**Hand-over after the visit to the rental firm**

The customer rents spraying machines to rice and vegetable growers. They want an agricultural spraying quadcopter that one person can take to a field, fill and fly. Renters land it badly, spill concentrate on it and hose it down in the yard. We expect to build 300 a year. It is a mid-priced working tool: cost counts, but a machine off hire costs the firm more than a slightly dearer part.

What they need:

- Carry 10 litres (10 kg) of spray.
- Take off at no more than 25 kg, where their renters' licence class ends.
- Fly nine minutes on one battery, starting with a full tank.
- Spray at least 1.5 litres a minute over a 4 m swath, from 2 m above the crop. The spray line is to be rated for 3.5 bar.
- Packed for the road, stand upright in a van bay 800 x 800 mm and 650 mm high. One person makes it ready or packs it without tools.
- Survive a level landing at twice its full weight with nothing bent.
- Stand rinsing with a garden hose and daily contact with common crop chemicals.
- A broken blade or leg is changed in the yard with hand tools, within 15 minutes.

It must take the battery packs they already own and charge: 44.4 V, 16 Ah, 196 x 152 x 66 mm, 4.2 kg, each with two XT90-S anti-spark leads. They want to swap packs between flights without opening the machine.

On our side: we are a light-alloy machining and sheet-metal shop. We cannot make carbon composite, and we cannot mould metal inserts into large hollow plastic pieces.

---

### What the load and the licence ask

Ten litres and the 4.2 kg pack leave 10.8 kg for everything else under 25 kg. My mass budget comes to 15.2 kg dry with the pack, so 25.2 kg full: slightly over. Adding up small pieces, wires and hoses may bring it nearer 25.9 kg, so I size the structure for 26 kg.

In hover each rotor lifts 25.2 x 9.81 / 4 = 62 N. For climb and gusts I want twice that, about 125 N, and I size hub and arm for 150 N.

### Rotors sized by the battery

The pack is given, so flight time depends on disc area. A 762 mm (30 inch) rotor sweeps 0.456 m². The ideal power for 62 N is 62^1.5 / √(2 x 1.2 x 0.456) = 467 W, or about 670 W at a realistic 70 %. Four rotors at 80 % electrical efficiency, plus the pump, draw about 76 A. Using 80 % of 16 Ah gives 12.8 / 76 x 60 = 10 minutes. A 24 inch rotor needs a quarter more power and lasts about eight, which fails.

At 3,050 rpm, 670 W is 2.1 N m. A 100 rpm/V motor gives 0.095 N m an ampere, so it takes 22 A against a continuous 25 A. At 45 A it gives 4.3 N m, enough for about 125 N while the pack is full; as the voltage sags the top speed falls, but so does the weight in the tank. It drives the rotor directly, with no reducer.

Two 6901 bearings carry the 12 mm shaft. Lift runs from the shaft's head to a retainer, through the lower bearing and into a lip in the motor base. 150 N is about a tenth of that bearing's static rating.

### Getting 1.7 m into an 800 mm bay

The rotors stand 675 mm from the centre, so the machine spans 1,717 mm over its discs. Arms hinged at the body would be 525 mm long. Laid along the sides they make a package about 920 mm long; hung down they reach the ground, as the arm axes are 480 mm up. I therefore put the hinge in mid-arm, 312 mm from the centre, and fold all four arms 130 degrees the same way round. With the blades laid in along the arms, the footprint is about 685 x 650 mm. Height is 548 mm.

The hinge sees 150 N x 363 mm = 54 N m. A latch on one side would take all of that at one point and wear slack. I use a ribbed sleeve that works as a union nut: it screws onto an M42 x 1.5 thread on the root knuckle and pulls a 45 degree shoulder on the outer one. About seven turns by hand free it. Its thinnest full ring, 46 mm outside and 42.2 mm inside, sees about 20 MPa if it bends as a plain tube. A 5 mm coiled pin joins the knuckles, and its friction holds a folded arm in place.

### Arms and centre body without carbon

The arms are 35 x 1 mm tube in 7075-T6. At the outer clamp, 150 N x 525 mm = 79 N m on a section modulus of 883 mm³ gives 89 MPa. The screw holes at the hinge see at most 71 MPa, or about 215 at their edges, against some 500 MPa yield. A 28 mm tube would be strong enough but half as stiff, and the flight controller has to steer through that spring.

Each arm sits in two milled clamps that also hold two 2 mm 7075 plates 44 mm apart. The upper plate has a window over the electronics, with at least 42 mm of rim left at sides and tail against twist. Both plates are laser cut, which needs no tooling. Tubes are sawn and drilled in a jig, so that screws clock hinge and motor upright.

### Tank below, battery between

One tank under the centre keeps the changing load near the lift axis. With ten litres in the tank the liquid's centre lies about 15 mm ahead, as the filler spout juts forward, and the pack's 24 mm behind: 10 kg x 15 mm against 4.2 kg x 24 mm, so the pack balances about two thirds of it. A pack on the roof would crowd the satellite receiver and need its own opening in the canopy. Here it lies on the tank, slides in from the tail between two lips up to a stop, and is held by two straps.

The tank is rotationally moulded HDPE with a 3 mm wall; at 300 a year a blow mould would be hard to pay back. As we mould in no inserts, eight turned HDPE bosses are spin-welded in. They are closed at the bottom, so no fixing opens into the liquid. Two bent 12 mm tubes carry the tank from the leg sockets.

### Legs, and the plate they pry on

The legs are 18 x 1.2 mm 6061 tube, splayed to skids 512 mm apart. At twice 26 kg each foot takes 128 N. The worst place for it is the skid's corner, on rough ground, 184 mm out from the leg's top. That gives 23 N m, or 94 MPa in the leg, which yields at about 240. The skid elbows turn at 35 mm radius, too tight for this aluminium, so they are stainless.

The harder place is the lower plate. Each leg socket pries on one screw with about 128 x 217 / 23 = 1.2 kN, between two clamps. That asks for 7075 there.

### Spray into the downwash

A boom would be one more thing to fold. Instead a nozzle hangs on a hollow stem under each motor, its tip about 220 mm below the blades. An 015 tip passes 0.59 l/min at 3 bar, so four pass 2.4 l/min; 1.5 l/min needs about 1.2 bar. The pump is rated for 5 l/min and 3.5 bar.

Liquid runs through a strainer and bowl under the tank to the pump on the rear left leg, then through flow meter and valves to the arms. Hoses run outside the tubes in rubber clips. The gaskets we cut for the liquid are FKM.

### Pods, blades and wiring

The pod is milled from 6061: it clamps the tube, carries the motor and takes heat from the speed controller under its deck. A moulded nylon cover closes it on a foam gasket, with a membrane to breathe.

Blades are injection moulded in PA6-GF30. Four of each hand per machine makes 1,200 of each a year, enough for two moulds. Each turns on a steel bush, and an O-ring gives it friction.

The two battery plugs share the 76 A and are the isolator. Power and signal run inside each arm, gripped by a rubber bung at both ends so that folding pulls on no terminal. The canopy is vacuum-formed ASA on a foam seal.

### Building and mending it

Clamps, sockets and electronics go on the lower plate, then hangers and legs, the finished tank, pump and arms. Covers with nozzles, upper plate, propellers, canopy and pack follow.

A blade comes off with two M5 screws and the clamp plate; blades are changed in weight-matched pairs. A leg is held by one cross screw in its socket and one at the elbow. To free it, the other leg's socket screw on that side is undone too, and the whole skid loop drawn down.

### Check against the brief

- **10 litres:** met by calculation. The tank's crown above the filler traps air, so I don't count it. The sections give 9.8 litres in the bowl and 0.7 in the spout and the crown's foot, about 10.5 together. A wall 0.5 mm thicker than drawn would take nearly 0.2 of that. To hold 10.5 litres, the bowl's sides reach down to 225 mm above the ground before they slope in to the outlet; stopping at 235 mm would cost 0.4 litres and leave hardly any reserve. A line on the spout, set with ten measured litres in the first moulded tank, tells renters where to stop, as a brimful tank weighs half a kilo more.
- **25 kg take-off:** missed, at 25.2 kg and perhaps 25.9 kg. Eight and a half litres brings it under, with 0.6 kg left for the changes below. For ten, the dry machine must lose 0.9 kg plus whatever the changes below add; which pieces can give it has to be worked out.
- **Nine minutes:** met by calculation: 9.7 at 25.9 kg with nothing sprayed, and longer in use, as 1.5 l/min empties the tank in seven.
- **1.5 l/min:** met by tip and pump ratings. **3.5 bar:** not shown. The pump is rated for it; hoses, fittings, valves, flow meter and nozzle bodies must be bought with that rating, and the assembled line is to be tested.
- **4 m swath:** to be tested; downwash reshapes the fans.
- **Van bay:** met, about 685 x 650 x 548 mm. **No tools:** met for folding, as sleeves, blades and straps work by hand; flying on hand-tight sleeves is still open, as told below.
- **Battery:** met; it slides in with the canopy on.
- **Landing at twice the weight:** legs hold by calculation; the plate at the socket screw and the tank's welded bosses are to be drop-tested. The same load on one corner will bend a leg and the lower plate. As renters land badly, the leg or its socket should give before the plate does; how is to be worked out.
- **Rinsing and chemicals:** to be tested, the polyurethane hoses above all.
- **15-minute repair:** to be tested. Either left leg is slower, because the pump and its hoses hang on that skid loop.
- **Cost:** not costed; that must be done before release.

Risks still open: four rotors leave no reserve if one stops. The flight controller must therefore be set to hold it to 6 m/s and 10 m of height, and to stop all rotors once it leans past 60 degrees. It carries furthest with an empty tank and a fresh pack: if three rotors push its 15.2 kg sideways at full lift, 375 N, for half a second before that, they add 12 m/s and the machine covers 6 m; in the 1.4 s of fall it covers another 26 m. That makes 32 m, and a push that also lifts it adds about 2 m, so the fence must be set 40 m from people; field edges may go unsprayed, and the rental firm has yet to be asked whether that will do. Only thread friction keeps a sleeve shut, so it belongs on the pre-flight list, and it must get a spring catch, freed by hand, against turning back; how that grips the sleeve wherever the hand leaves it is to be worked out. Hand tightening does not preload the hinge faces enough for full lift, so the sleeve carries the moment and may wear; the pressure on its thread and shoulder must be worked out, and both enlarged if it is too high. The tank has no baffles; it needs them if flights with a half-full tank show that slosh upsets the steering. The leads from the battery sockets to the power board are unfused. A short there could start a fire, so each plus lead needs a fuse at its socket, its size to be worked out so that either one carries full lift alone; otherwise a loose plug would blow the other's fuse and drop the machine. Nylon blades are softer than carbon, and their eyes may see some 67 MPa at top speed, which needs a spin test.

The model that follows has neither the catches, nor the fuses, for which room must be found beside the battery sockets, nor the tank's filling line, nor legs or sockets made to give before the lower plate, nor the lost weight. These and the tests, sums and questions still open hold up its release.

design.py (build123d, millimetres) builds the pieces and their assembly, and ends with product, the parts list, where each made piece names the folder of its shop programs. Its other words: bodies: what moves as one, the first standing still; joins: how the copies of a body hold; joints: a tree, each at 0 in the pose drawn; stops: copies that meet at the end of a range; order: each copy with the way it comes from, and how far; show: about six seconds of the product at work; carries: the load of its use; yearly: how many are made in a year; spec: the ratings, loads, sizes and flows of such a product; drives: what moves each axis; tools: tool points with their payload; balances: it walks, flies, swims or balances; harnesses: wires and cables with their ends, holds and runs, cut to length. Part 1 of 3:

FILE: design.py
"""Ten-litre spraying quadcopter with four folding arms. +x is the nose, +y the left side."""
import math

from build123d import *


# Metric screws
PITCH = {3: 0.5, 4: 0.7, 5: 0.8, 6: 1.0}
CLEAR = {3: 3.4, 4: 4.5}
FIT = 0.06  # play of a pilot in its bore
RUBBER_GRIP = 1  # stretch of rubber on an arm

# Skeleton; arms are counted front left, rear left, rear right, front right
ARM_Z = 480
ARM_ANGLES = (45, 135, 225, 315)
ROTOR_R = 675
HINGE_R = 312
FOLD = 130
BLADE_ANGLES = (24, -62, 0, -19)
SPIN = (-1, 1, -1, 1)
TUBE_D = 35
TUBE_WALL = 1
STUB_START, TUBE_HOLE = 92, 3.1  # screws through these holes clock each tube at both ends
BUNG_T, BUNG_HOLE, BUNG_DROP, BUNG_PROUD = 8, 9.6, 7, 0.8  # the outer bung seals on the shoulder in the pod

# Centre body
PLATE_T, UPPER_T = 2, 2
PLATE_RIM, RIM_SEAL_T, RIM_GAP = 2.5, 3, 2  # the canopy squeezes closed-cell foam on the rim of the lower plate
CLAMP_W, CLAMP_H, CLAMP_T = 66, 44, 10
CLAMP_RS = (100, 145)
CLAMP_HOLE_Y, CLAMP_THREAD = 28.5, 7.5
CLAMP_WAIST_Y, CLAMP_WAIST_H = 25.5, 20
PINCH_Y, PINCH_SEAT_Z, PINCH_THREAD, CLAMP_SLIT = 21.5, 12, 9, 3
CLAMP_BORE, KEY_HOLE = TUBE_D + 0.1, 4  # the key reaches the pinch screws through the upper plate
FLOOR_Z = ARM_Z - CLAMP_H / 2
BELLY_Z = FLOOR_Z - PLATE_T
ROOF_Z = ARM_Z + CLAMP_H / 2
UPPER_HALF = [(140, 22), (133, 81), (81, 133), (48, 112), (-48, 112), (-81, 133), (-133, 81), (-117, 48)]
UPPER_WINDOW = (150, 140, 30)  # the rim round it carries the twist between the rotor pairs in a turn
POWER_HALF = [(84, 26), (56, 26), (30, 52), (30, 66), (-30, 66), (-30, 52), (-56, 26), (-84, 26)]
POWER_T, SPACER_H, PILLAR_H = 2, 5, 18
POWER_HOLES = [(x, y) for x in (-40, 40) for y in (-15, 15)]
POWER_Z = FLOOR_Z + SPACER_H
POLES = ("GND", "VBAT")  # along +y, in each battery plug, socket and pair of feed pads
FEED_PADS, FEED_HOLE = [(-75, y) for y in (-18, -6, 6, 18)], 4.4
LOOM_AT, LOOM_PEGS, PEG_HOLE = (-22.5, 56), [(2.16, 4.32), (12.86, 4.32)], 3  # Micro-Fit 3.0 header
DECK = (92, 54, 2)
DECK_Z = POWER_Z + POWER_T + PILLAR_H
FOAM = (66, 44, 3)
CONTROLLER = (72, 48, 17)
CONTROLLER_Z = DECK_Z + DECK[2] + FOAM[2]
MODULE, MODULE_AT = (46, 32, 14), (144, -19)
RECEIVER, RECEIVER_AT = (42, 28, 12), (144, 20)
AERIAL_ATS, AERIAL_D, AERIAL_L, AERIAL_THREAD, AERIAL_STUD = [(152, 52), (-142, 57)], 10, 35, 6, 8
GNSS_D, GNSS_H, GNSS_X, GNSS_HOLE_Y = 50, 14, 112, 16
LAMP_D, LAMP_AT = 16, (-112, -34)
INLET_ATS, FLOOR_DRAIN = [(-146, -27), (-146, 27)], (0, -100)
INLET_BODY, INLET_HOLE_Y, INLET_H, XT90_PITCH = (13, 23), 16, 14, 11  # XT90 panel socket
GROMMET_AT, GROMMET_HOLE, GROMMET_BORE = (-15, 98), 14, 6
VALVE, VALVE_AT, VALVE_HOLE_X, VALVE_PORT_X = (64, 28, 18), (26, 84), 12, 16
VALVE_POST, VALVE_PORT_Z, VALVE_REACH = 4.5, -11, 28
TEE_X, TEE_D, TEE_REACH, TEE_HOLE = 128, 14, 20, 11
HOSE_Z = BELLY_Z - TEE_D / 2

# Canopy: half its rim, and rows (height, share of length, share of width) of the crown
CANOPY_HALF = [(188, 38), (84, 142), (44, 120), (-44, 120), (-84, 142), (-143, 83), (-168, 34)]
CANOPY_CORNER, CANOPY_WALL, CANOPY_DRAFT, SKIRT_H = 22, 1.3, 3, 47
CROWN = [(55, 0.965, 0.945), (66, 0.885, 0.815), (77, 0.775, 0.665), (86, 0.61, 0.48), (90, 0.40, 0.28)]
NOTCH_D, NOTCH_R = 43, 160
CANOPY_SCREW_X, CANOPY_SCREW_H, CANOPY_HOLE, CANOPY_PLAY = 32, 15, 4, 0.2
BRACKET_W, BRACKET_T, BRACKET_FOOT, BRACKET_H, BRACKET_HOLE = 10, 3, 17, 21, 11.5
SHEET_T = 2

# Fold hinge; x runs outward from the hinge's plane
PIN_D, PIN_L, PIN_Y, PIN_BORE, PIN_GRIP = 5, 24, 13, 2.6, 0.04  # a coiled spring pin, tight in fork and tongue
LUG_R, LUG_FILLET, TONGUE_H, FORK_GAP, FORK_H = 5, 3.2, 15, 15.2, 23
RECESS_Y, RECESS_DEPTH = 3.5, 7.5
NOSE_D, NOSE_L, HEAD_L = 40, 18, 29
WAY_D, WAY_Y, WAY_L, WAY_OVER = 26, -4, 14, 0.5  # cable way
ROOT_D, ROOT_L, ROOT_SOCKET, ROOT_BORE = 42, 66, 38, 32
LOCK_PITCH, LOCK_THREAD = 1.5, 14  # M42 x 1.5 on the root knuckle
CONE_D, CONE_L = 36, 2  # the shoulder of the outer knuckle on which the sleeve pulls
SPIGOT_END, SPIGOT_BORE = 96, 26
GLUE_GAP = 0.4  # on the diameter: room for the epoxy and the tolerance of drawn tube
SLEEVE_D, SLEEVE_FROM, SLEEVE_TO, SLEEVE_TRAVEL = 46, -29, 34, 51
SLEEVE_BORE, SLEEVE_NECK, SLEEVE_THREAD, SLEEVE_RELIEF_D, SLEEVE_RELIEF = 40.1, 35.5, 12, 42.2, 3
SLEEVE_TAIL_D, SLEEVE_TAIL, RING_XS, RING_W, RING_DEPTH = 44, 14, (27.5, 30.5), 1, 0.5
FLUTES, FLUTE_D, FLUTE_DEPTH, FLUTE_L = 12, 8, 0.9, 26
ROOT_SCREW_X = -56
STOP_SCREW_X = SLEEVE_TO + SLEEVE_TRAVEL + 2.75
STUB_L = HINGE_R - ROOT_L + ROOT_SOCKET - STUB_START

# Motor pod; z from the arm's axis, x from the rotor's
POD_D, POD_WALL, POD_BOTTOM, POD_TOP, POD_CEILING = 84, 2, -17, 11, 7.5
NECK_D, NECK_FROM, NECK_TO, TUBE_STOP = 40, -90, -44, -48
EAR_W, EAR_H, EAR_SEAT_Z, EAR_SLIT = 56, 15, 4.5, 1.5
EAR_SCREWS = [(x, y) for x in (-83, -67) for y in (-23.5, 23.5)]
SLIT_SAW_D, SLIT_END = 63, (-67, 44)
NECK_SCREW_X = -75
LENS_AT, LENS_D, LENS_HOLE, LENS_H = (-25, 0), 14, 10, 8
POD_WAY_D, POD_WAY_Z, BREATHER_AT = 20, -4.5, (0, -24)
COVER_T, COVER_SCREW_R, COVER_BOSS_D, COVER_THREAD = 2.5, 37.5, 8, 8
COVER_SEAL_T, COVER_SEAL_BORE, COVER_GAP, COVER_STOP_D = 1.5, 66, 1, 5.6  # closed-cell foam, squeezed until the cover's collars meet the pod
COVER_Z = POD_BOTTOM - COVER_GAP
ESC_GAP, ESC_T, ESC_PAD_T, ESC_SPACER = 1, 1.6, 2, 1.8
ESC_HOLES = [(0, 32), (0, -32)]
SUPPLY_PADS, PHASE_PADS = [(-11.5, 4.5), (-11.5, -4.5)], [(8, y) for y in (-11, 0, 11)]
TERMINAL_NETS = ("VBAT", "GND", "A", "B", "C")
TERMINAL_D, TERMINAL_H, TERMINAL_THREAD, LUG_T = 7, 7, 5.5, 0.8  # surface-mount M3 terminals for ring lugs
PHASE_X, PHASE_PITCH, PHASE_SLOT = 32, 7, (24, 8)
TUBE_L = ROTOR_R + TUBE_STOP - HINGE_R - HEAD_L
BUNG_RS = (STUB_START + 15, ROTOR_R + TUBE_STOP + BUNG_PROUD - BUNG_T / 2)

# Motor
SHAFT_D, BEARING_D, BEARING_W = 12, 24, 6  # bearing 6901
BEARING_ZS, JOURNAL_D, PRELOAD_H = (12, 31), SHAFT_D - 0.01, 1
PRESS_SEAT_D, BOND_SEAT_D = BEARING_D - 0.015, BEARING_D + 0.02  # N7 below; above H7, bonded while a wave spring preloads the pair
BEARING_GAP, LIP_TOP = BEARING_ZS[1] - BEARING_ZS[0] - BEARING_W, BEARING_ZS[1] - PRELOAD_H
FOOT_D, FOOT_TOP, FOOT_SCREW_R, PILOT_D, PILOT_L = 46, 17, 19, 28, 2
TOWER_D, TOWER_TOP, LIP_D = 30, 37, 21.5
STATOR_D, STATOR_H, TEETH, MAGNETS = 76, 18, 36, 40
BELL_D, YOKE_BORE, YOKE_FROM, YOKE_TO = 84, 81, 13, 40.5
BELL_BOSS_D, BELL_UNDER, BELL_RIM, BELL_TOP, BELL_FLAT_D = 15.5, 38.5, 42, 43.5, 40
VENTS, VENT_D, VENT_R = 10, 12, 29
SHAFT_HEAD_D, SHAFT_HEAD_H, SHAFT_END, SHAFT_THREAD = 15, 2, 12.2, 10
RETAINER_T = 2

# Propeller, 30 x 9 inches
PROP_R, PROP_PITCH, PIVOT_X = 381, 229, 30
HUB_T, HUB_END_D, HUB_D, HUB_BLOCK, HUB_SCREW_R, HUB_SEAT = 5, 24, 36, 27.4, 12.5, 7.5
ROOT_W, ROOT_T, WASHER_T, BUSH_D, BUSH_BORE, STRAP_T = 32, 6.5, 0.8, 12, 5.1, 3
CORD, CORD_GAP = 1.5, 1.2  # an O-ring on each root gives the pivot its friction
BUSH_L = WASHER_T + ROOT_T + CORD_GAP
HUB_H = HUB_T + BUSH_L
BLADE_Z = BELL_TOP + HUB_T + WASHER_T + ROOT_T / 2
BLADE_SWING = 91.4
# Rows: distance from the pivot, leading edge, trailing edge, thickness, share of the full aerofoil
BLADE_ROWS = [(20, ROOT_W / 2, -ROOT_W / 2, ROOT_T, 0), (30, 16.5, -18, 6, 0.12), (45, 18, -26, 5, 0.55), (62, 20, -35, 4.4, 0.9),
              (82, 22, -39, 4.4, 1), (110, 22, -38, 4.3, 1), (150, 21, -35, 4.1, 1), (195, 19, -31, 3.7, 1), (240, 17, -26, 3.3, 1),
              (280, 15, -21, 2.8, 1), (312, 12, -17, 2.4, 1), (335, 9, -14, 2, 1), (PROP_R - PIVOT_X, 3, -11, 1.6, 1)]
BLADE_EDGE, CAMBER = 1.0, 0.04

# Nozzle
MOUNT_Z = COVER_Z - COVER_T
MOUNT_D, MOUNT_T, MOUNT_BOSS_D, MOUNT_H, MOUNT_SCREW_R, MOUNT_CROSS = 34, 4, 20, 16, 13.5, 10
STEM_D, STEM_L, STEM_BORE, STEM_PORT = 15, 87, 5, 44
COLLAR_D, COLLAR_L, STEM_FLAT = 20, 16, 7.8  # the flat backs the whole seal of the M6 fitting
STEM_THREAD_D, STEM_THREAD_L = 12, 9
NOZZLE_Z = MOUNT_Z - STEM_L
NOZZLE_L, NOZZLE_THREAD_D, NOZZLE_PITCH = 48, 18, 1.5
TIP_SEAL_T, TIP_FLANGE, SQUEEZE = 2, 2.5, 0.3
CAP_D, CAP_H, CAP_FLOOR, CAP_WINGS, CAP_THREAD = 24, 17, 2.5, 33, 12
STEM_SEAT = STEM_THREAD_L + TIP_SEAL_T - SQUEEZE
TIP_Z = NOZZLE_Z - NOZZLE_L - TIP_SEAL_T + SQUEEZE
CAP_Z = TIP_Z - TIP_FLANGE - CAP_FLOOR
HOSE_D, SUCTION_D, FITTING_L = 8, 12, 20
CLIP_RS, CLIP_W, CLIP_WALL, CLIP_DROP = (230, 412, 545), 8, 2, 29
CLIP_TURNS = (-45, 10, -45, 10)  # of the clips on the stubs; they keep the hoses out of the crook of the fold

# Landing gear
LEG_D, LEG_WALL, LEG_XY, KNEE_Z, KNEE_R = 18, 1.2, 126, 357, 72
SKID_XY, SKID_Z = 256, 12
ELBOW_D, ELBOW_WALL, ELBOW_R, ELBOW_END, ELBOW_LAP, ELBOW_HOLE = 20, 0.8, 35, 33, 28, 8
CUSHION_L, CUSHION_X, CUSHION_WALL = 32, 148, 3.2
SOCKET_T, SOCKET_H, SOCKET_CROSS, SOCKET_SCREW_R = 4, 24, 15, 122
HANGER_D, HANGER_WALL, HANGER_X, HANGER_Z, HANGER_R = 12, 1.5, 100, 370, 24
LEG_TOP = BELLY_Z - SOCKET_T
LEG_R = LEG_XY * math.sqrt(2)
HANGER_AT = ((LEG_XY + HANGER_X) / math.sqrt(2), (LEG_XY - HANGER_X) / math.sqrt(2))
SOCKET_WALL, SOCKET_PLAY, HANGER_THREAD, SOCKET_SLIT, SOCKET_SLIT_H = 3, 0.1, 21.5, 1.5, 19.5

# Tank: rows (height, tail, nose, half width, reach along the rear and the front diagonals)
TANK_ROWS = [(180, -76, 50, 42, 68, 52), (225, -128, 156, 134, 131, 153), (318, -142, 164, 168, 154, 165), (345, -140, 162, 166, 152, 163)]
TANK_BOTTOM, TANK_TOP, TANK_WALL, TANK_ROUND, TANK_BLEND = TANK_ROWS[0][0], TANK_ROWS[-1][0], 3, 16, 3
SPOUT_SIDE, SPOUT_W = [(100, 255), (230, 322), (248, 370), (100, 370)], 112
HUMP_SIDE, HUMP_W = [(80, 300), (150, 300), (150, 360), (122, 418), (84, 418)], 150
SPOUT_TOP = SPOUT_SIDE[-1][1]
FILLER_X, FILLER_D, FILLER_H, FILLER_PITCH, FILLER_MOUTH = 194, 76, 18, 2, 64
OUTLET_X, OUTLET_D, OUTLET_H, OUTLET_PITCH, OUTLET_MOUTH = -35, 52, 16, 2, 34
NECK_FLANGE, NECK_FLANGE_T, NECK_WALL, WELD_PLAY = 3, 2, 2, 0.2  # the threaded necks are spin-welded in
LID_D, LID_H, LID_TOP, LID_THREAD, LID_GRIP, SEAL_T = 84, 20, 3, 13, 14, 2
BOWL_D, BOWL_H, BOWL_BORE, BOWL_DEPTH, BOWL_PORT = 44, 41, 24, 31, 20
BOWL_FLANGE_D, BOWL_FLANGE_T, STRAINER_D, STRAINER_FLANGE = 49.4, 4, 30, 38
UNION_D, UNION_H, UNION_LIP, UNION_THREAD = 60, 19, 3, 12
PORT_D, PORT_PITCH, PORT_FLAT = 14, 1.5, 19
LID_Z = SPOUT_TOP + FILLER_H + SEAL_T - SQUEEZE + LID_TOP
BOWL_Z = TANK_BOTTOM - OUTLET_H - SEAL_T + SQUEEZE
BOSS_D, BOSS_L, BOSS_FLANGE_D, BOSS_FLANGE_T = 13, 12.5, 18, 2
INSERT_HOLE, INSERT_HOLE_L, INSERT_L = 5.8, 9.5, 8.1  # M4 heat-set insert with a 6.3 knurl
SEAT_Z = TANK_TOP + BOSS_FLANGE_T
HANG_W, HANG_T, HANG_WAIST, HANG_FOOT, HANG_INSERT, HANG_SADDLE_X = 74, 3, 48, 19, (20, 142), 13
SADDLE_L, SADDLE_WALL, SADDLE_EAR, SADDLE_EAR_T, SADDLE_HOLE, SADDLE_GAP = 20, 2.5, 10, 4.5, 6, 0.4
LEVEL_D, LEVEL_THREAD, LEVEL_H = 12, 10, 10  # level sensor M12 x 1 in the bowl

# Battery
TRAY, TRAY_X = (196, 180, 1.5), -24
TRAY_LIP_H, TRAY_LIP_L, STOP_W, TRAY_PLAY, TRAY_RELIEF = 14, 110, 56, 0.5, 3  # side lips and front stop
TRAY_WINDOW, TRAY_WINDOW_X = (66, 120, 12), 45
TRAY_HOLES = [(x, y) for x in (-72, 72) for y in (-82, 82)]
BATTERY = (196, 152, 66)
BATTERY_PAD, BATTERY_PAD_Y = (180, 12, 1), 67
BATTERY_Z = SEAT_Z + TRAY[2] + BATTERY_PAD[2]
BAND_W, BAND_T, BAND_Y = 20, 1.5, 48

# Pump bracket, in the plane of the left skid loop
PUMP_LEG_Z, PUMP_SADDLES = 205, (-38, 38)
PUMP_X, PUMP_D, PUMP_L, PUMP_W, PUMP_HEAD, PUMP_FROM, PUMP_AXIS = 14, 52, 123, 76, 44, -62, 29
PUMP_PORT, PUMP_INLET = PUMP_FROM + 20, PUMP_AXIS + PUMP_W / 2
PUMP_HOLES = [(x, y) for x in (-31, 31) for y in (-8, 14)]
METER_L, METER_HOLE_Y, METER_GAP = 56, 19, 20
M8_D, M8_H = 10, 4  # M8 sockets on pump, meter, valves and level sensor

BASE = (Align.CENTER, Align.CENTER, Align.MIN)
X, Y, Z = Vector(1, 0, 0), Vector(0, 1, 0), Vector(0, 0, 1)
SIDES = (1, -1)


def facing(at, way):
    """A place whose z points that way."""
    return Plane(Vector(at), z_dir=way).location


def circle_of(r, count, start=0):
    return [(r * math.cos(a), r * math.sin(a)) for a in (math.radians(start + 360 * k / count) for k in range(count))]


def both_sides(half):
    return [*half, *((x, -y) for x, y in reversed(half))]


def rod(at, way, d, length, mode=Mode.ADD):
    with Locations(facing(at, way)):
        Cylinder(d / 2, length, align=BASE, mode=mode)


def bore(at, way, d, depth):
    rod(at, way, d, depth, Mode.SUBTRACT)


def tapped(at, way, d, depth):
    """A blind thread, drilled three pitches deeper."""
    bore(at, way, d, depth)
    bore(at, way, d - PITCH[d], depth + 3 * PITCH[d])


def outline(points, plane=Plane.XY, radius=0):
    with BuildSketch(plane) as sketch:
        with BuildLine():
            Polyline(*points, close=True)
        make_face()
        if radius:
            fillet(sketch.vertices(), radius)
    return sketch.sketch


def turned(steps, axis=Axis.Z, mode=Mode.ADD):
    """Revolves a closed row of (diameter, place along the axis)."""
    half = outline([(d / 2, s) for d, s in steps], Plane.XZ) if axis == Axis.Z else outline([(s, d / 2) for d, s in steps])
    revolve(half, axis, mode=mode)


def ring(outer, inner, height):
    with BuildPart() as piece:
        Cylinder(outer / 2, height, align=BASE)
        Hole(inner / 2)
    return piece.part


# ---------------------------------------------------------------- canopy and tank

def canopy_section(height, inset, long=1, wide=1):
    with BuildSketch(Plane.XY.offset(height)) as sketch:
        add(outline([(x * long, y * wide) for x, y in both_sides(CANOPY_HALF)], radius=CANOPY_CORNER * wide))
        if inset:
            offset(amount=-inset)
    return sketch.sketch


def canopy_body(wall=0, below=0):
    """The canopy as a solid, or with wall the room inside it; the skirt runs on below the rim."""
    lean = math.tan(math.radians(CANOPY_DRAFT))
    crease = canopy_section(SKIRT_H - wall / 4, SKIRT_H * lean + wall)
    slopes = [math.radians(a) for a in (45, 58, 66, 76, 86)]
    with BuildPart() as body:
        loft([canopy_section(-below, wall - below * lean), crease], ruled=True)
        loft([crease, *(canopy_section(h - wall * math.sin(a), SKIRT_H * lean + wall * math.cos(a), long, wide) for (h, long, wide), a in zip(CROWN, slopes))])
    return body.part


def arch(plane, d, foot):
    """A round top on upright sides that reach down by foot."""
    with BuildSketch(plane) as sketch:
        with BuildLine():
            Polyline((-d / 2, 0), (-d / 2, -foot), (d / 2, -foot), (d / 2, 0))
            ThreePointArc((d / 2, 0), (0, d / 2), (-d / 2, 0))
        make_face()
    return sketch.sketch


SKIRT_OUT = Y.rotate(Axis.X, CANOPY_DRAFT)
SKIRT_UP = Z.rotate(Axis.X, CANOPY_DRAFT)
SKIRT_SPOTS = [Rot(0, 0, turn) * Pos(x * CANOPY_SCREW_X, CANOPY_HALF[2][1] - CANOPY_WALL) for turn in (0, 180) for x in SIDES]
SKIRT_SPOTS += [Rot(0, 0, turn) * Pos(0, abs(CANOPY_HALF[end][0]) - CANOPY_WALL) for turn, end in ((-90, 0), (90, -1))]
SKIRT_SCREW = facing(SKIRT_UP * CANOPY_SCREW_H + SKIRT_OUT * (CANOPY_WALL + CANOPY_PLAY), SKIRT_OUT)


def make_canopy():
    shell = canopy_body() - canopy_body(CANOPY_WALL, 1)
    with BuildPart() as canopy:
        add(shell)
        split(bisect_by=Plane.XY.offset(RIM_GAP))
        for angle in ARM_ANGLES:
            out = X.rotate(Axis.Z, angle)
            extrude(arch(Plane(out * (NOTCH_R - 10) + Z * CLAMP_H / 2, Z.cross(out), out), NOTCH_D, CLAMP_H), 20, dir=out, mode=Mode.SUBTRACT)
        with Locations(*(spot * SKIRT_SCREW for spot in SKIRT_SPOTS)):
            Cylinder(CANOPY_HOLE / 2, 8, mode=Mode.SUBTRACT)
    return canopy.part


def make_canopy_seal():
    with BuildPart() as seal:
        with BuildSketch():
            add(canopy_section(0, -PLATE_RIM))
            add(canopy_section(0, PLATE_RIM), mode=Mode.SUBTRACT)
        extrude(amount=RIM_SEAL_T, dir=Z)
    return seal.part


def tank_section(height, tail, nose, half, rear, front):
    rear, front = rear * math.sqrt(2), front * math.sqrt(2)
    return outline(both_sides([(nose, front - nose), (front - half, half), (half - rear, half), (tail, rear + tail)]), Plane.XY.offset(height))


def tank_lump(wall, side=None, width=0, radius=TANK_ROUND):
    """The eight-sided bowl, or a lump of that side view on it; with wall, the room inside."""
    with BuildPart() as lump:
        if side:
            extrude(outline(side, Plane.XZ), width / 2, both=True)
        else:
            loft([tank_section(*row) for row in TANK_ROWS], ruled=True)
        if wall:
            offset(amount=-wall, kind=Kind.INTERSECTION)
        fillet(lump.edges(), radius - wall)
    return lump.part


FILLER_AT, OUTLET_AT = (FILLER_X, 0, SPOUT_TOP), (OUTLET_X, 0, TANK_BOTTOM)


def tank_body(wall=0):
    """The tank as a solid, or with wall the room inside it."""
    bowl, spout, hump = tank_lump(wall), tank_lump(wall, SPOUT_SIDE, SPOUT_W, 10), tank_lump(wall, HUMP_SIDE, HUMP_W, 14)
    with BuildPart() as body:
        add(bowl)
        for lump in (hump, spout):
            before = body.part
            add(lump)
            fillet(new_edges(before, lump, combined=body.part), TANK_BLEND + wall)
    return body.part


HANG_INSERTS = [(i * HANG_INSERT[0], j * HANG_INSERT[1]) for j in SIDES for i in SIDES]
TRAY_INSERTS = [(TRAY_X + x, y) for x, y in TRAY_HOLES]


def make_tank():
    shell = tank_body() - tank_body(TANK_WALL)
    with BuildPart() as tank:
        add(shell)
        for at in HANG_INSERTS + TRAY_INSERTS:
            bore((*at, SEAT_Z), -Z, BOSS_D, BOSS_L)
        bore(FILLER_AT, -Z, FILLER_MOUTH + 2 * NECK_WALL, 2 * TANK_WALL)
        bore(OUTLET_AT, Z, OUTLET_MOUTH + 2 * NECK_WALL, 2 * TANK_WALL)
    return tank.part


BOSS_STEPS = [(BOSS_D - 2, -BOSS_L), (BOSS_D - WELD_PLAY, 1 - BOSS_L), (BOSS_D - WELD_PLAY, -BOSS_FLANGE_T),
              (BOSS_FLANGE_D, -BOSS_FLANGE_T), (BOSS_FLANGE_D, 0)]


def make_tank_boss():
    """Welded all round and closed below its insert, so no fixing opens into the liquid."""
    with BuildPart() as boss:
        turned([(0, -BOSS_L), *BOSS_STEPS, (0, 0)])
        bore((0, 0), -Z, INSERT_HOLE, INSERT_HOLE_L)
    return boss.part


def neck_relief(pitch):
    """Where a neck's thread runs out."""
    return NECK_FLANGE_T + 1.5 * pitch


def tank_neck(d, mouth, height, pitch):
    """Its flange lies on the tank at z = 0."""
    spigot, flange, root = mouth + 2 * NECK_WALL - WELD_PLAY, d + 2 * NECK_FLANGE, d - 1.4 * pitch
    with BuildPart() as neck:
        turned([(mouth, -TANK_WALL), (spigot, -TANK_WALL), (spigot, 0), (flange, 0), (flange, NECK_FLANGE_T), (root, NECK_FLANGE_T),
                (root, neck_relief(pitch)), (d, neck_relief(pitch)), (d, height - pitch / 2), (d - pitch, height), (mouth, height)])
    return neck.part


def make_filler_neck():
    return tank_neck(FILLER_D, FILLER_MOUTH, FILLER_H, FILLER_PITCH)


def make_outlet_neck():
    return tank_neck(OUTLET_D, OUTLET_MOUTH, OUTLET_H, OUTLET_PITCH)


# ---------------------------------------------------------------- landing gear

KNEE = Vector(LEG_XY, LEG_XY, KNEE_Z)
HEEL = Vector(SKID_XY, SKID_XY, SKID_Z)
SHIN = (HEEL - KNEE).normalized()
LOOP_OUT = X.cross(SHIN).normalized()
ELBOW_BEND = SHIN.get_angle(-X)
ELBOW_REACH = ELBOW_R * math.tan(math.radians(ELBOW_BEND / 2)) + ELBOW_END
LEG_PATH = [Vector(LEG_XY, LEG_XY, LEG_TOP), KNEE, HEEL - SHIN * (ELBOW_REACH - ELBOW_LAP)]
LEG_HOLES = [(Vector(LEG_XY, LEG_XY, BELLY_Z - SOCKET_CROSS), (Y - X).normalized()), (HEEL - SHIN * (ELBOW_REACH - ELBOW_HOLE), LOOP_OUT)]
ELBOW_WAYS = [X.rotate(Axis.Z, side * (90 - ELBOW_BEND / 2)) for side in SIDES]
ELBOW_PATH = [ELBOW_WAYS[0] * ELBOW_REACH, Vector(), ELBOW_WAYS[1] * ELBOW_REACH]
ELBOW_HOLES = [(way * (ELBOW_REACH - ELBOW_HOLE), Z) for way in ELBOW_WAYS]
HANGER_PATH = [Vector(-HANGER_X, 0, LEG_TOP), Vector(-HANGER_X, 0, HANGER_Z), Vector(HANGER_X, 0, HANGER_Z), Vector(HANGER_X, 0, LEG_TOP)]
HANGER_HOLES = [(Vector(side * HANGER_X, 0, BELLY_Z - SOCKET_CROSS), (Y - X * side).normalized()) for side in (-1, 1)]
SKID_HALF = SKID_XY - ELBOW_REACH + ELBOW_LAP
SKID_HOLE_X = SKID_XY - ELBOW_REACH + ELBOW_HOLE


def bent_tube(path, radius, d, wall, holes, hole_d):
    with BuildPart() as tube:
        with BuildLine() as line:
            FilletPolyline(*path, radius=radius)
        with BuildSketch(Plane(path[0], z_dir=path[1] - path[0])):
            Circle(d / 2)
            Circle(d / 2 - wall, mode=Mode.SUBTRACT)
        sweep(path=line.wire())
        for at, way in holes:
            bore(at - way * d, way, hole_d, 2 * d)
    return tube.part


def mirrored(piece):
    with BuildPart() as other:
        add(piece)
        mirror(about=Plane.XZ, mode=Mode.REPLACE)
    return other.part


def make_leg_a():
    return bent_tube(LEG_PATH, KNEE_R, LEG_D, LEG_WALL, LEG_HOLES, CLEAR[4])


def make_leg_b():
    return mirrored(make_leg_a())


def make_skid_elbow():
    return bent_tube(ELBOW_PATH, ELBOW_R, ELBOW_D, ELBOW_WALL, ELBOW_HOLES, CLEAR[4])


def make_tank_hanger():
    return bent_tube(HANGER_PATH, HANGER_R, HANGER_D, HANGER_WALL, HANGER_HOLES, CLEAR[3])


def make_skid():
    with BuildPart() as skid:
        rod(X * -SKID_HALF, X, LEG_D, 2 * SKID_HALF)
        bore(X * -SKID_HALF, X, LEG_D - 2 * LEG_WALL, 2 * SKID_HALF)
        with Locations(X * SKID_HOLE_X, X * -SKID_HOLE_X):
            Hole(CLEAR[4] / 2)
    return skid.part


def make_skid_cushion():
    return ring(2 * SKID_Z, 2 * (SKID_Z - CUSHION_WALL), CUSHION_L)


def socket_boss():
    leg, (hx, hy), hanger = LEG_D / 2 + SOCKET_WALL, HANGER_AT, HANGER_D / 2 + SOCKET_WALL
    return outline([(LEG_R - leg, -leg), (LEG_R + leg, -leg), (LEG_R + leg, leg + 5), (hx + hanger + 1, leg + 5),
                    (hx + hanger + 1, hy + hanger), (hx - hanger, hy + hanger), (hx - hanger, 4)], radius=4.5)


LEG_SCREW_AT = (LEG_R, -LEG_D / 2 - SOCKET_WALL, -SOCKET_CROSS)
HANGER_SCREW_AT = (HANGER_AT[0], HANGER_AT[1] + HANGER_D / 2 + SOCKET_WALL, -SOCKET_CROSS)


def make_leg_socket_a():
    """Its slit seats clamp a leg and one end of a tank hanger; it is screwed through the plate into the outer arm clamp."""
    tip, ear, nose = SOCKET_SCREW_R - 8, CLAMP_HOLE_Y + 8.5, LEG_R + LEG_D / 2 + SOCKET_WALL + 1
    with BuildPart() as socket:
        extrude(outline([(tip, 0), (CLAMP_RS[1] - 2, -ear), (nose, -13), (nose, 22), (CLAMP_RS[1] - 2, ear)], radius=5), SOCKET_T, dir=-Z)
        extrude(socket_boss(), SOCKET_H, dir=-Z)
        bore((LEG_R, 0, -SOCKET_H), Z, LEG_D + SOCKET_PLAY, SOCKET_H - SOCKET_T)
        bore((*HANGER_AT, -SOCKET_H), Z, HANGER_D + SOCKET_PLAY, SOCKET_H - SOCKET_T)
        with Locations((LEG_R, 0, -SOCKET_H), (*HANGER_AT, -SOCKET_H)):
            Box(SLIT_SAW_D, SOCKET_SLIT, SOCKET_SLIT_H, align=BASE, mode=Mode.SUBTRACT)
        for side in SIDES:
            bore((CLAMP_RS[1], side * CLAMP_HOLE_Y), -Z, CLEAR[4], SOCKET_T)
        bore((SOCKET_SCREW_R, 0), -Z, 4, SOCKET_T)
        bore(LEG_SCREW_AT, Y, CLEAR[4], LEG_D / 2)
        bore(LEG_SCREW_AT, Y, 4, 30)
        bore(HANGER_SCREW_AT, -Y, CLEAR[3], HANGER_D / 2)
        tapped(HANGER_SCREW_AT, -Y, 3, HANGER_THREAD)
    return socket.part


def make_leg_socket_b():
    return mirrored(make_leg_socket_a())


def saddle_section(d):
    """Lies over a tube whose axis is the origin, with its ears just short of the sheet under the tube."""
    foot = d / 2 - SADDLE_GAP
    with BuildSketch() as section:
        add(arch(Plane.XY, d + 2 * SADDLE_WALL, foot))
        with Locations((0, SADDLE_EAR_T / 2 - foot)):
            RectangleRounded(d + 2 * SADDLE_EAR, SADDLE_EAR_T, 1)
        fillet([v for v in section.vertices() if abs(v.Y + foot - SADDLE_EAR_T) < 0.01 and abs(v.X) < d / 2 + SADDLE_HOLE], 0.8)
        add(arch(Plane.XY, d, d), mode=Mode.SUBTRACT)
    return section.sketch


def saddle(d):
    with BuildPart() as piece:
        extrude(Plane.YZ * saddle_section(d), SADDLE_L / 2, both=True)
        with GridLocations(0, d + 2 * SADDLE_HOLE, 1, 2):
            Hole(1.5)
    return piece.part


def make_hanger_saddle():
    return saddle(HANGER_D)


def make_leg_saddle():
    return saddle(LEG_D)


def angle_section(foot, height, thick, lean=0):
    """A strip bent at a radius of its thickness: its foot lies along +y on z = 0, and its back rises from the origin, leaning over the foot."""
    up, inward = Z.rotate(Axis.X, -lean), Y.rotate(Axis.X, -lean)
    crook = Y * thick / math.tan(math.radians(45 - lean / 2)) + Z * thick
    corners = [Vector(), Y * foot, Y * foot + Z * thick, crook, up * height + inward * thick, up * height]
    with BuildSketch(Plane.YZ) as section:
        add(outline([(p.Y, p.Z) for p in corners]))
        fillet(section.vertices().sort_by_distance((crook.Y, crook.Z))[0], thick)
        fillet(section.vertices().sort_by_distance((0, 0))[0], 2 * thick)
    return section.sketch


HANG_AXIS = HANGER_Z - SEAT_Z
HANG_TOP = HANG_AXIS + HANGER_D / 2 + SADDLE_HOLE + 5
HANG_NECK = 2 * HANG_T + 1
HANG_WEB = [(HANG_WAIST / 2, 12), (HANG_W / 2, HANG_AXIS - 2), (HANG_W / 2, HANG_AXIS + 6), (HANG_SADDLE_X + 6, HANG_TOP)]
HANG_HOLES = [(i * HANG_SADDLE_X, HANG_AXIS + j * (HANGER_D / 2 + SADDLE_HOLE)) for i in SIDES for j in SIDES]


def make_tank_bracket():
    edge = [(HANG_WAIST / 2, -1), *HANG_WEB, (HANG_W, HANG_TOP + 1), (HANG_W, -1)]
    with BuildPart() as bracket:
        extrude(angle_section(HANG_FOOT, HANG_TOP, HANG_T), HANG_W / 2, both=True)
        for side in SIDES:
            extrude(outline([(side * x, z) for x, z in edge], Plane.XZ), HANG_NECK, both=True, mode=Mode.SUBTRACT)
            bore((side * HANG_INSERT[0], HANG_INSERT[1] - LEG_XY - HANGER_D / 2), Z, CLEAR[4], HANG_T)
        for x, z in HANG_HOLES:
            bore((x, 0, z), Y, CLEAR[3], HANG_T)
    return bracket.part


PUMP_SADDLE_SPOTS = [Rot(0, 0, 180 - ELBOW_BEND) * Pos(along, 0) for along in PUMP_SADDLES]
PUMP_SADDLE_HOLES = [tuple((spot * Pos(0, side * (LEG_D / 2 + SADDLE_HOLE))).position)[:2] for spot in PUMP_SADDLE_SPOTS for side in SIDES]
METER_X = PUMP_X + PUMP_W / 2 + METER_GAP + METER_L / 2
METER_HOLES = [(METER_X, PUMP_PORT + side * METER_HOLE_Y) for side in SIDES]


def make_pump_bracket():
    low, high = PUMP_PORT - METER_HOLE_Y - 6, PUMP_PORT + METER_HOLE_Y + 6
    with BuildPart() as bracket:
        extrude(outline([(-37, -36), (0, -50), (METER_X + 7, low), (METER_X + 7, high), (54, -6), (54, 20),
                         (30, 40), (-6, 50), (-26, 18)], radius=5), SHEET_T, dir=Z)
        with Locations(*PUMP_SADDLE_HOLES, *METER_HOLES):
            Hole(CLEAR[3] / 2)
        with Locations((PUMP_X, 0)), Locations(*PUMP_HOLES):
            Hole(CLEAR[4] / 2)
        with Locations((PUMP_X + 4, 0), (45, -34)):
            Hole(14)
    return bracket.part


# ---------------------------------------------------------------- centre body

QUARTERS = [Rot(0, 0, angle) for angle in ARM_ANGLES]
CLAMP_HOLES = [(r, side * CLAMP_HOLE_Y) for r in CLAMP_RS for side in SIDES]
TEE_SPOTS = [Rot(0, 0, turn) * Pos(TEE_X, 0) for turn in (0, 180)]
TEE_HOLES = [spot * Pos(-TEE_HOLE, side * TEE_HOLE) for spot in TEE_SPOTS for side in SIDES]
VALVE_HOLES = [(VALVE_AT[0] + side * VALVE_HOLE_X, VALVE_AT[1]) for side in SIDES]
INLET_HOLES = [(x, y + side * INLET_HOLE_Y) for x, y in INLET_ATS for side in SIDES]


def make_lower_plate():
    with BuildPart() as plate:
        extrude(canopy_section(0, -PLATE_RIM), PLATE_T, dir=Z)
        with Locations(*QUARTERS), Locations(*CLAMP_HOLES, (SOCKET_SCREW_R, 0)):
            Hole(CLEAR[4] / 2)
        with Locations(*AERIAL_ATS):
            Hole(AERIAL_THREAD / 2 + 0.2)
        with Locations(*POWER_HOLES, *VALVE_HOLES, *INLET_HOLES, *TEE_HOLES, FLOOR_DRAIN,
                       *(spot * Pos(0, -BRACKET_HOLE) for spot in SKIRT_SPOTS)):
            Hole(CLEAR[3] / 2)
        bore(GROMMET_AT, Z, GROMMET_HOLE, PLATE_T)
        bore(LAMP_AT, Z, LAMP_D + 0.2, PLATE_T)
        with BuildSketch(), Locations(*INLET_ATS):
            RectangleRounded(INLET_BODY[0] + 0.4, INLET_BODY[1] + 0.4, 2.2)
        extrude(amount=PLATE_T, mode=Mode.SUBTRACT)
    return plate.part


def make_upper_plate():
    with BuildPart() as plate:
        with BuildSketch():
            add(outline(both_sides(UPPER_HALF), radius=6))
            RectangleRounded(*UPPER_WINDOW, mode=Mode.SUBTRACT)
        extrude(amount=UPPER_T)
        with Locations(*QUARTERS):
            with Locations(*CLAMP_HOLES):
                Hole(CLEAR[4] / 2)
            with Locations(*((r, PINCH_Y) for r in CLAMP_RS)):
                Hole(KEY_HOLE / 2)
        with Locations((GNSS_X, GNSS_HOLE_Y), (GNSS_X, -GNSS_HOLE_Y)):
            Hole(CLEAR[3] / 2)
    return plate.part


def slab(size, radius, holes=(), hole_d=0):
    with BuildPart() as piece:
        with BuildSketch():
            RectangleRounded(size[0], size[1], radius)
        extrude(amount=size[2])
        for at in holes:
            bore(at, Z, hole_d, size[2])
    return piece.part


def make_controller_deck():
    return slab(DECK, 8, POWER_HOLES, CLEAR[3])


def make_damping_pad():
    return slab(FOAM, 4)


# Each lip: the foot of its outer face, with y pointing inward, and its length
TRAY_LIPS = [(Rot(0, 0, turn) * Pos(0, -inside / 2 - TRAY_PLAY - TRAY[2]), length)
             for turn, inside, length in ((0, BATTERY[1], TRAY_LIP_L), (180, BATTERY[1], TRAY_LIP_L), (90, BATTERY[0], STOP_W))]


def make_battery_tray():
    """The pack slides in from the tail, between two lips and up to a stop."""
    thick = TRAY[2]
    with BuildPart() as tray:
        add(slab(TRAY, 12, TRAY_HOLES, CLEAR[4]))
        with BuildSketch(), GridLocations(2 * TRAY_WINDOW_X, 0, 2, 1):
            RectangleRounded(*TRAY_WINDOW)
        extrude(amount=thick, mode=Mode.SUBTRACT)
        for place, length in TRAY_LIPS:
            with Locations(place * Pos(0, 3 * thick)):
                Box(length + 2 * TRAY_RELIEF, 2 * TRAY_LIP_H, thick, align=(Align.CENTER, Align.MAX, Align.MIN), mode=Mode.SUBTRACT)
            extrude(place * angle_section(3 * thick, TRAY_LIP_H, thick), length / 2, both=True)
    return tray.part


def make_battery_pad():
    return slab(BATTERY_PAD, 3)


def clamp_section():
    w, h, waist = CLAMP_W / 2, CLAMP_H / 2, CLAMP_WAIST_H / 2
    side = [(w, -h), (w, -waist - 3), (CLAMP_WAIST_Y, 3 - waist), (CLAMP_WAIST_Y, waist - 3), (w, waist + 3), (w, h)]
    with BuildSketch(Plane.YZ) as section:
        add(outline([*side, *((-y, -z) for y, z in side)]))
        fillet([v for v in section.vertices() if abs(v.Y) < h - 1], 4.5)
        Circle(CLAMP_BORE / 2, mode=Mode.SUBTRACT)
        Rectangle(w, CLAMP_SLIT, align=(Align.MIN, Align.CENTER), mode=Mode.SUBTRACT)
    return section.sketch


def make_arm_clamp():
    """A slit ring that grips the stub and spaces the two plates; a screw in the side of the inner one clocks the stub."""
    with BuildPart() as clamp:
        extrude(clamp_section(), CLAMP_T / 2, both=True)
        for side in SIDES:
            for end in SIDES:
                tapped((0, side * CLAMP_HOLE_Y, end * CLAMP_H / 2), Z * -end, 4, CLAMP_THREAD)
        bore((0, PINCH_Y, PINCH_SEAT_Z), Z, 6, CLAMP_H)
        bore((0, PINCH_Y, 0), Z, CLEAR[3], CLAMP_H)
        tapped((0, PINCH_Y, 0), -Z, 3, PINCH_THREAD)
        bore(Vector(), -Y, 3, CLAMP_W)
    return clamp.part


def make_canopy_bracket():
    up, inward = Z.rotate(Axis.X, -CANOPY_DRAFT), Y.rotate(Axis.X, -CANOPY_DRAFT)
    with BuildPart() as bracket:
        extrude(angle_section(BRACKET_FOOT, BRACKET_H, BRACKET_T, CANOPY_DRAFT), BRACKET_W / 2, both=True)
        bore(Y * BRACKET_HOLE, Z, 3, BRACKET_T)
        bore(up * CANOPY_SCREW_H, inward, 3, BRACKET_T)
    return bracket.part


def make_arm_grommet():
    """Fills the canopy's notch round an arm; z points along the arm."""
    with BuildPart() as grommet:
        extrude(arch(Plane.XY, NOTCH_D + 6, CLAMP_H / 2), 3, dir=-Z)
        extrude(arch(Plane.XY, NOTCH_D + 0.6, CLAMP_H / 2 - RIM_GAP), 8, dir=Z)
        Hole((TUBE_D - RUBBER_GRIP) / 2)
    return grommet.part


# ---------------------------------------------------------------- arm

STUB_KEY_X, TUBE_KEY_X = CLAMP_RS[0] - STUB_START, TUBE_L + NECK_SCREW_X - TUBE_STOP


def arm_tube(length, hole_at, key_at, key_way):
    with BuildPart() as tube:
        rod(Vector(), X, TUBE_D, length)
        bore(Vector(), X, TUBE_D - 2 * TUBE_WALL, length)
        with Locations(X * hole_at):
            Hole(TUBE_HOLE / 2)
        bore(X * key_at, key_way, TUBE_HOLE, TUBE_D)
    return tube.part


def make_arm_stub():
    return arm_tube(STUB_L, HINGE_R + ROOT_SCREW_X - STUB_START, STUB_KEY_X, -Y)


def make_arm_tube():
    return arm_tube(TUBE_L, STOP_SCREW_X - HEAD_L, TUBE_KEY_X, Z)


def knuckle_plan(way):
    """What a knuckle keeps, seen along the pin: its end face, its lug and the bevel that stops the fold. way: -1 root, 1 outer."""
    bevel = math.tan(math.radians(FOLD / 2))
    with BuildSketch() as plan:
        add(outline([(0, -25), (0, PIN_Y), (way * (25 - PIN_Y) * bevel, 25), (way * 100, 25), (way * 100, -25)]))
        with Locations((0, PIN_Y)):
            Circle(LUG_R)
        corners = [(0, PIN_Y - LUG_R), (way * LUG_R * math.sin(math.radians(FOLD / 2)), PIN_Y + LUG_R * math.cos(math.radians(FOLD / 2)))]
        fillet([plan.vertices().sort_by_distance(at)[0] for at in corners], LUG_FILLET)
    return plan.sketch


def knuckle_recesses(spans):
    """The room for the other knuckle's lugs, seen along the arm."""
    with BuildSketch(Plane.YZ) as recesses:
        for low, high in spans:
            with Locations((RECESS_Y + 15, (low + high) / 2)):
                RectangleRounded(30, high - low, LUG_FILLET)
    return recesses.sketch


FORK_SPANS = [(-30, -FORK_H / 2), (-FORK_GAP / 2, FORK_GAP / 2), (FORK_H / 2, 30)]
TONGUE_SPANS = [(-30, -TONGUE_H / 2), (TONGUE_H / 2, 30)]
SPIGOT_D = TUBE_D - 2 * TUBE_WALL - GLUE_GAP


def knuckle_head(way, spans):
    extrude(knuckle_plan(way), ROOT_D, both=True, mode=Mode.INTERSECT)
    extrude(knuckle_recesses(spans), RECESS_DEPTH, both=True, mode=Mode.SUBTRACT)
    bore((-WAY_L - WAY_OVER, WAY_Y, 0), X, WAY_D, 2 * (WAY_L + WAY_OVER))
    bore((0, PIN_Y, -FORK_H), Z, PIN_D, 2 * FORK_H)


def make_root_knuckle():
    socket, floor = TUBE_D + GLUE_GAP, ROOT_SOCKET - ROOT_L
    with BuildPart() as knuckle:
        turned([(0, LUG_R), (NOSE_D, LUG_R), (NOSE_D, 1 - NOSE_L), (ROOT_D, -NOSE_L), (ROOT_D, 1 - ROOT_L), (ROOT_D - 2, -ROOT_L),
                (socket + 1, -ROOT_L), (socket, 0.5 - ROOT_L), (socket, floor), (ROOT_BORE, floor), (ROOT_BORE, -WAY_L), (0, -WAY_L)], Axis.X)
        knuckle_head(-1, FORK_SPANS)
        bore((ROOT_SCREW_X, 0, -ROOT_D), Z, 3, 2 * ROOT_D)
    return knuckle.part


def make_outer_knuckle():
    with BuildPart() as knuckle:
        turned([(0, -LUG_R), (NOSE_D, -LUG_R), (NOSE_D, HEAD_L - CONE_L), (CONE_D, HEAD_L), (SPIGOT_D, HEAD_L),
                (SPIGOT_D, SPIGOT_END - 1), (SPIGOT_D - 1, SPIGOT_END), (SPIGOT_BORE, SPIGOT_END), (SPIGOT_BORE, WAY_L), (0, WAY_L)], Axis.X)
        knuckle_head(1, TONGUE_SPANS)
        bore((STOP_SCREW_X, 0, -TUBE_D), Z, 3, 2 * TUBE_D)
    return knuckle.part


SLEEVE_SHOULDER = SLEEVE_TO - SLEEVE_TAIL
SLEEVE_THREAD_END = SLEEVE_FROM + SLEEVE_THREAD
SLEEVE_CONE = [(d, HEAD_L - CONE_L * (d - CONE_D) / (NOSE_D - CONE_D)) for d in (SLEEVE_NECK, SLEEVE_BORE)]
FLUTE_SPOTS = circle_of(SLEEVE_D / 2 + FLUTE_D / 2 - FLUTE_DEPTH, FLUTES)


def make_lock_sleeve():
    """A union nut: it slides over the hinge, screws onto the root knuckle and draws the end faces of the knuckles together."""
    with BuildPart() as sleeve:
        turned([(ROOT_D, SLEEVE_FROM), (SLEEVE_D - 1, SLEEVE_FROM), (SLEEVE_D, SLEEVE_FROM + 0.5), (SLEEVE_D, SLEEVE_SHOULDER - 2),
                (SLEEVE_TAIL_D, SLEEVE_SHOULDER), (SLEEVE_TAIL_D, SLEEVE_TO - 0.5), (SLEEVE_TAIL_D - 1, SLEEVE_TO), (SLEEVE_NECK, SLEEVE_TO),
                *SLEEVE_CONE, (SLEEVE_BORE, SLEEVE_THREAD_END), (ROOT_D, SLEEVE_THREAD_END)], Axis.X)
        bore(X * SLEEVE_THREAD_END, X, SLEEVE_RELIEF_D, SLEEVE_RELIEF)
        for x in RING_XS:
            floor = SLEEVE_TAIL_D - 2 * RING_DEPTH
            turned([(floor, x), (SLEEVE_D, x), (SLEEVE_D, x + RING_W), (floor, x + RING_W)], Axis.X, Mode.SUBTRACT)
        with BuildSketch(Plane.YZ.offset(SLEEVE_SHOULDER)), Locations(*FLUTE_SPOTS):
            Circle(FLUTE_D / 2)
        extrude(amount=-FLUTE_L, mode=Mode.SUBTRACT)
    return sleeve.part


def make_cable_bung():
    """Grips the arm's cable at each end of the arm, so that folding pulls on no plug or terminal. It is slid on from the lugs' end."""
    with BuildPart() as bung:
        Cylinder((TUBE_D + RUBBER_GRIP) / 2 - TUBE_WALL, BUNG_T, align=BASE)
        bore(Y * -BUNG_DROP, Z, BUNG_HOLE, BUNG_T)
    return bung.part


def make_hose_clip():
    """Stretched over the arm, with an eye for the hose; z points along the arm."""
    with BuildPart() as clip:
        with BuildSketch() as section:
            Circle(TUBE_D / 2 + CLIP_WALL)
            with Locations((0, -CLIP_DROP)):
                Circle(HOSE_D / 2 + CLIP_WALL)
                Rectangle(2 * CLIP_WALL, CLIP_DROP, align=(Align.CENTER, Align.MIN))
            fillet([v for v in section.vertices() if abs(abs(v.X) - CLIP_WALL) < 0.01], 1.5)
        extrude(amount=CLIP_W / 2, both=True)
        Hole((TUBE_D - RUBBER_GRIP) / 2)
        with Locations((0, -CLIP_DROP)):
            Hole(HOSE_D / 2)
    return clip.part


# ---------------------------------------------------------------- pod and motor

COVER_HOLES = circle_of(COVER_SCREW_R, 4, 45)
FOOT_HOLES = circle_of(FOOT_SCREW_R, 4, 45)
HUB_HOLES = circle_of(HUB_SCREW_R, 4, 45)
MOUNT_HOLES = circle_of(MOUNT_SCREW_R, 3)
VENT_SPOTS = circle_of(VENT_R, VENTS)
SINK_D = 9.2  # for ISO 10642 M4


def pod_plan():
    with BuildSketch() as plan:
        Circle(POD_D / 2)
        Rectangle(-NECK_FROM, EAR_W, align=(Align.MAX, Align.CENTER))
        fillet([v for v in plan.vertices() if NECK_TO < v.X < 0], 8)
    return plan.sketch

def pod_room(inset=0):
    with BuildSketch() as room:
        Circle(POD_D / 2 - POD_WALL)
        with Locations(*COVER_HOLES):
            Circle(COVER_BOSS_D / 2, mode=Mode.SUBTRACT)
        fillet([v for v in room.vertices() if abs(v.Y) > 1 and math.hypot(v.X, v.Y) > POD_D / 2 - POD_WALL - 0.01], 5.5)
        if inset:
            offset(amount=-inset)
    return room.sketch


def neck_section():
    with BuildSketch() as section:
        Circle(NECK_D / 2)
        RectangleRounded(EAR_W, EAR_H, 1.5)
        fillet([v for v in section.vertices() if abs(v.X) < NECK_D / 2 and abs(abs(v.Y) - EAR_H / 2) < 0.01], 6.5)
    return section.sketch


def make_motor_pod():
    """Clamps on the tube, carries the motor on its deck and the speed controller under it."""
    with BuildPart() as pod:
        extrude(Pos(0, 0, POD_BOTTOM) * pod_plan(), POD_TOP - POD_BOTTOM, dir=Z)
        split(bisect_by=Plane.YZ.offset(NECK_TO))
        extrude(Plane.YZ.offset(NECK_FROM) * neck_section(), NECK_TO - NECK_FROM, dir=X)
        extrude(Pos(0, 0, POD_BOTTOM) * pod_room(), POD_CEILING - POD_BOTTOM, dir=Z, mode=Mode.SUBTRACT)
        turned([(0, NECK_FROM), (CLAMP_BORE + 1, NECK_FROM), (CLAMP_BORE, NECK_FROM + 0.5), (CLAMP_BORE, TUBE_STOP), (0, TUBE_STOP)], Axis.X, Mode.SUBTRACT)
        bore((TUBE_STOP, 0, POD_WAY_Z), X, POD_WAY_D, 12)
        with BuildSketch(), Locations((SLIT_END[0] - 20, SLIT_END[1]), (SLIT_END[0] - 20, -SLIT_END[1])):
            SlotCenterToCenter(40, SLIT_SAW_D)
        extrude(amount=EAR_SLIT / 2, both=True, mode=Mode.SUBTRACT)
        for at in EAR_SCREWS:
            bore((*at, EAR_SEAT_Z), Z, 6, NECK_D)
            bore(at, Z, CLEAR[3], EAR_H)
            bore(at, -Z, 3, EAR_H)
        bore(X * NECK_SCREW_X, Z, 3, NECK_D)
        with Locations(facing(Z * POD_CEILING, -Z)), Locations(*FOOT_HOLES):
            CounterSinkHole(CLEAR[4] / 2, SINK_D / 2, POD_TOP - POD_CEILING, 90)
        bore(Z * POD_CEILING, Z, PILOT_D, POD_TOP)
        for at in COVER_HOLES:
            tapped((*at, POD_BOTTOM), Z, 3, COVER_THREAD)
        for at in ESC_HOLES:
            bore((*at, POD_CEILING), Z, 3, POD_TOP)
        with BuildSketch(Plane.XY.offset(POD_CEILING)), Locations((PHASE_X, 0)):
            SlotOverall(*PHASE_SLOT, rotation=90)
        extrude(amount=POD_TOP, mode=Mode.SUBTRACT)
    return pod.part


def make_pod_cover():
    with BuildPart() as cover:
        turned([(0, 0), (POD_D, 0), (POD_D - 0.1, -1), (POD_D - 2.5, -COVER_T), (0, -COVER_T)])
        with BuildSketch():
            Circle(COVER_SEAL_BORE / 2 - 0.3)
            Circle(COVER_SEAL_BORE / 2 - 1.8, mode=Mode.SUBTRACT)
        extrude(amount=1.5)
        with BuildSketch(), Locations(*COVER_HOLES):
            Circle(COVER_STOP_D / 2)
        extrude(amount=COVER_GAP, taper=1)
        with Locations(*COVER_HOLES, *MOUNT_HOLES, BREATHER_AT):
            Hole(CLEAR[3] / 2)
        bore(LENS_AT, -Z, LENS_HOLE, COVER_T)
    return cover.part


def make_cover_gasket():
    with BuildPart() as gasket:
        add(ring(POD_D, COVER_SEAL_BORE, COVER_SEAL_T))
        with Locations(*COVER_HOLES):
            Hole(COVER_STOP_D / 2)
    return gasket.part


def make_speed_controller():
    with BuildPart() as board:
        with BuildSketch():
            add(pod_room(ESC_GAP))
            with Locations((PHASE_X + 5, 0)):
                RectangleRounded(20, PHASE_SLOT[0] + 2, 3, mode=Mode.SUBTRACT)
        extrude(amount=ESC_T)
        with Locations(*ESC_HOLES):
            Hole(1.6)
    return board.part


def make_thermal_pad():
    return slab((50, 54, ESC_PAD_T), 12, [(0, 0)], 18)


def make_lead_grommet():
    """Shuts the deck's slot round the three motor leads."""
    return slab((PHASE_SLOT[0] + 0.6, PHASE_SLOT[1] + 0.6, POD_TOP - POD_CEILING), PHASE_SLOT[1] / 2 + 0.2, [(k * PHASE_PITCH, 0) for k in (-1, 0, 1)], 3.7)


def make_power_board():
    with BuildPart() as board:
        extrude(outline(both_sides(POWER_HALF), radius=2), POWER_T, dir=Z)
        with Locations(*POWER_HOLES):
            Hole(1.6)
        with Locations(*FEED_PADS):
            Hole(FEED_HOLE / 2)
        with Locations(LOOM_AT), Locations(*LOOM_PEGS):
            Hole(PEG_HOLE / 2)
    return board.part


def make_motor_base():
    low, pilot = POD_TOP - PILOT_L, PILOT_D - FIT
    with BuildPart() as base:
        turned([(BEARING_D + 0.6, low), (pilot - 0.6, low), (pilot, low + 0.3), (pilot, POD_TOP), (FOOT_D, POD_TOP), (FOOT_D, FOOT_TOP),
                (TOWER_D, FOOT_TOP), (TOWER_D, TOWER_TOP - 0.5), (TOWER_D - 1, TOWER_TOP), (BEARING_D + 0.6, TOWER_TOP), (BOND_SEAT_D, TOWER_TOP - 0.3),
                (BOND_SEAT_D, LIP_TOP), (LIP_D, LIP_TOP), (LIP_D, BEARING_ZS[0] + BEARING_W), (PRESS_SEAT_D, BEARING_ZS[0] + BEARING_W),
                (PRESS_SEAT_D, low + 0.3)])
        with Locations(*FOOT_HOLES):
            Hole(2)
    return base.part


def make_motor_bell():
    spigot = YOKE_BORE - FIT
    with BuildPart() as bell:
        turned([(SHAFT_D, TOWER_TOP), (BELL_BOSS_D, TOWER_TOP), (BELL_BOSS_D, BELL_UNDER), (spigot - 0.6, BELL_UNDER), (spigot, BELL_UNDER + 0.3),
                (spigot, YOKE_TO), (BELL_D, YOKE_TO), (BELL_D, BELL_RIM), (BELL_FLAT_D, BELL_TOP), (SHAFT_D + 1, BELL_TOP), (SHAFT_D, BELL_TOP - 0.5)])
        for at in VENT_SPOTS:
            bore((*at, BELL_UNDER), Z, VENT_D, BELL_TOP)
        for at in HUB_HOLES:
            bore((*at, BELL_UNDER), Z, 3, BELL_TOP)
    return bell.part


SHAFT_TOP = BELL_TOP + SHAFT_HEAD_H
SHAFT_STEPS = [(SHAFT_D - 0.8, SHAFT_END), (JOURNAL_D, SHAFT_END + 0.7), (JOURNAL_D, TOWER_TOP), (SHAFT_D + 0.04, TOWER_TOP + 0.5),
               (SHAFT_D + 0.04, BELL_TOP), (SHAFT_HEAD_D - 0.05, BELL_TOP), (SHAFT_HEAD_D - 0.05, SHAFT_TOP)]


def make_motor_shaft():
    """Pressed into the bell; its head takes the lift and centres the hub."""
    with BuildPart() as shaft:
        turned([(0, SHAFT_END), *SHAFT_STEPS, (0, SHAFT_TOP)])
        tapped(Z * SHAFT_END, Z, 4, SHAFT_THREAD)
    return shaft.part


def make_bearing_spacer():
    """The retainer's screw clamps inner rings, spacer and bell against the shaft's head, past the balls."""
    return ring(BELL_BOSS_D, SHAFT_D + 0.1, BEARING_GAP)


def make_shaft_retainer():
    return ring(BELL_BOSS_D, CLEAR[4], RETAINER_T)
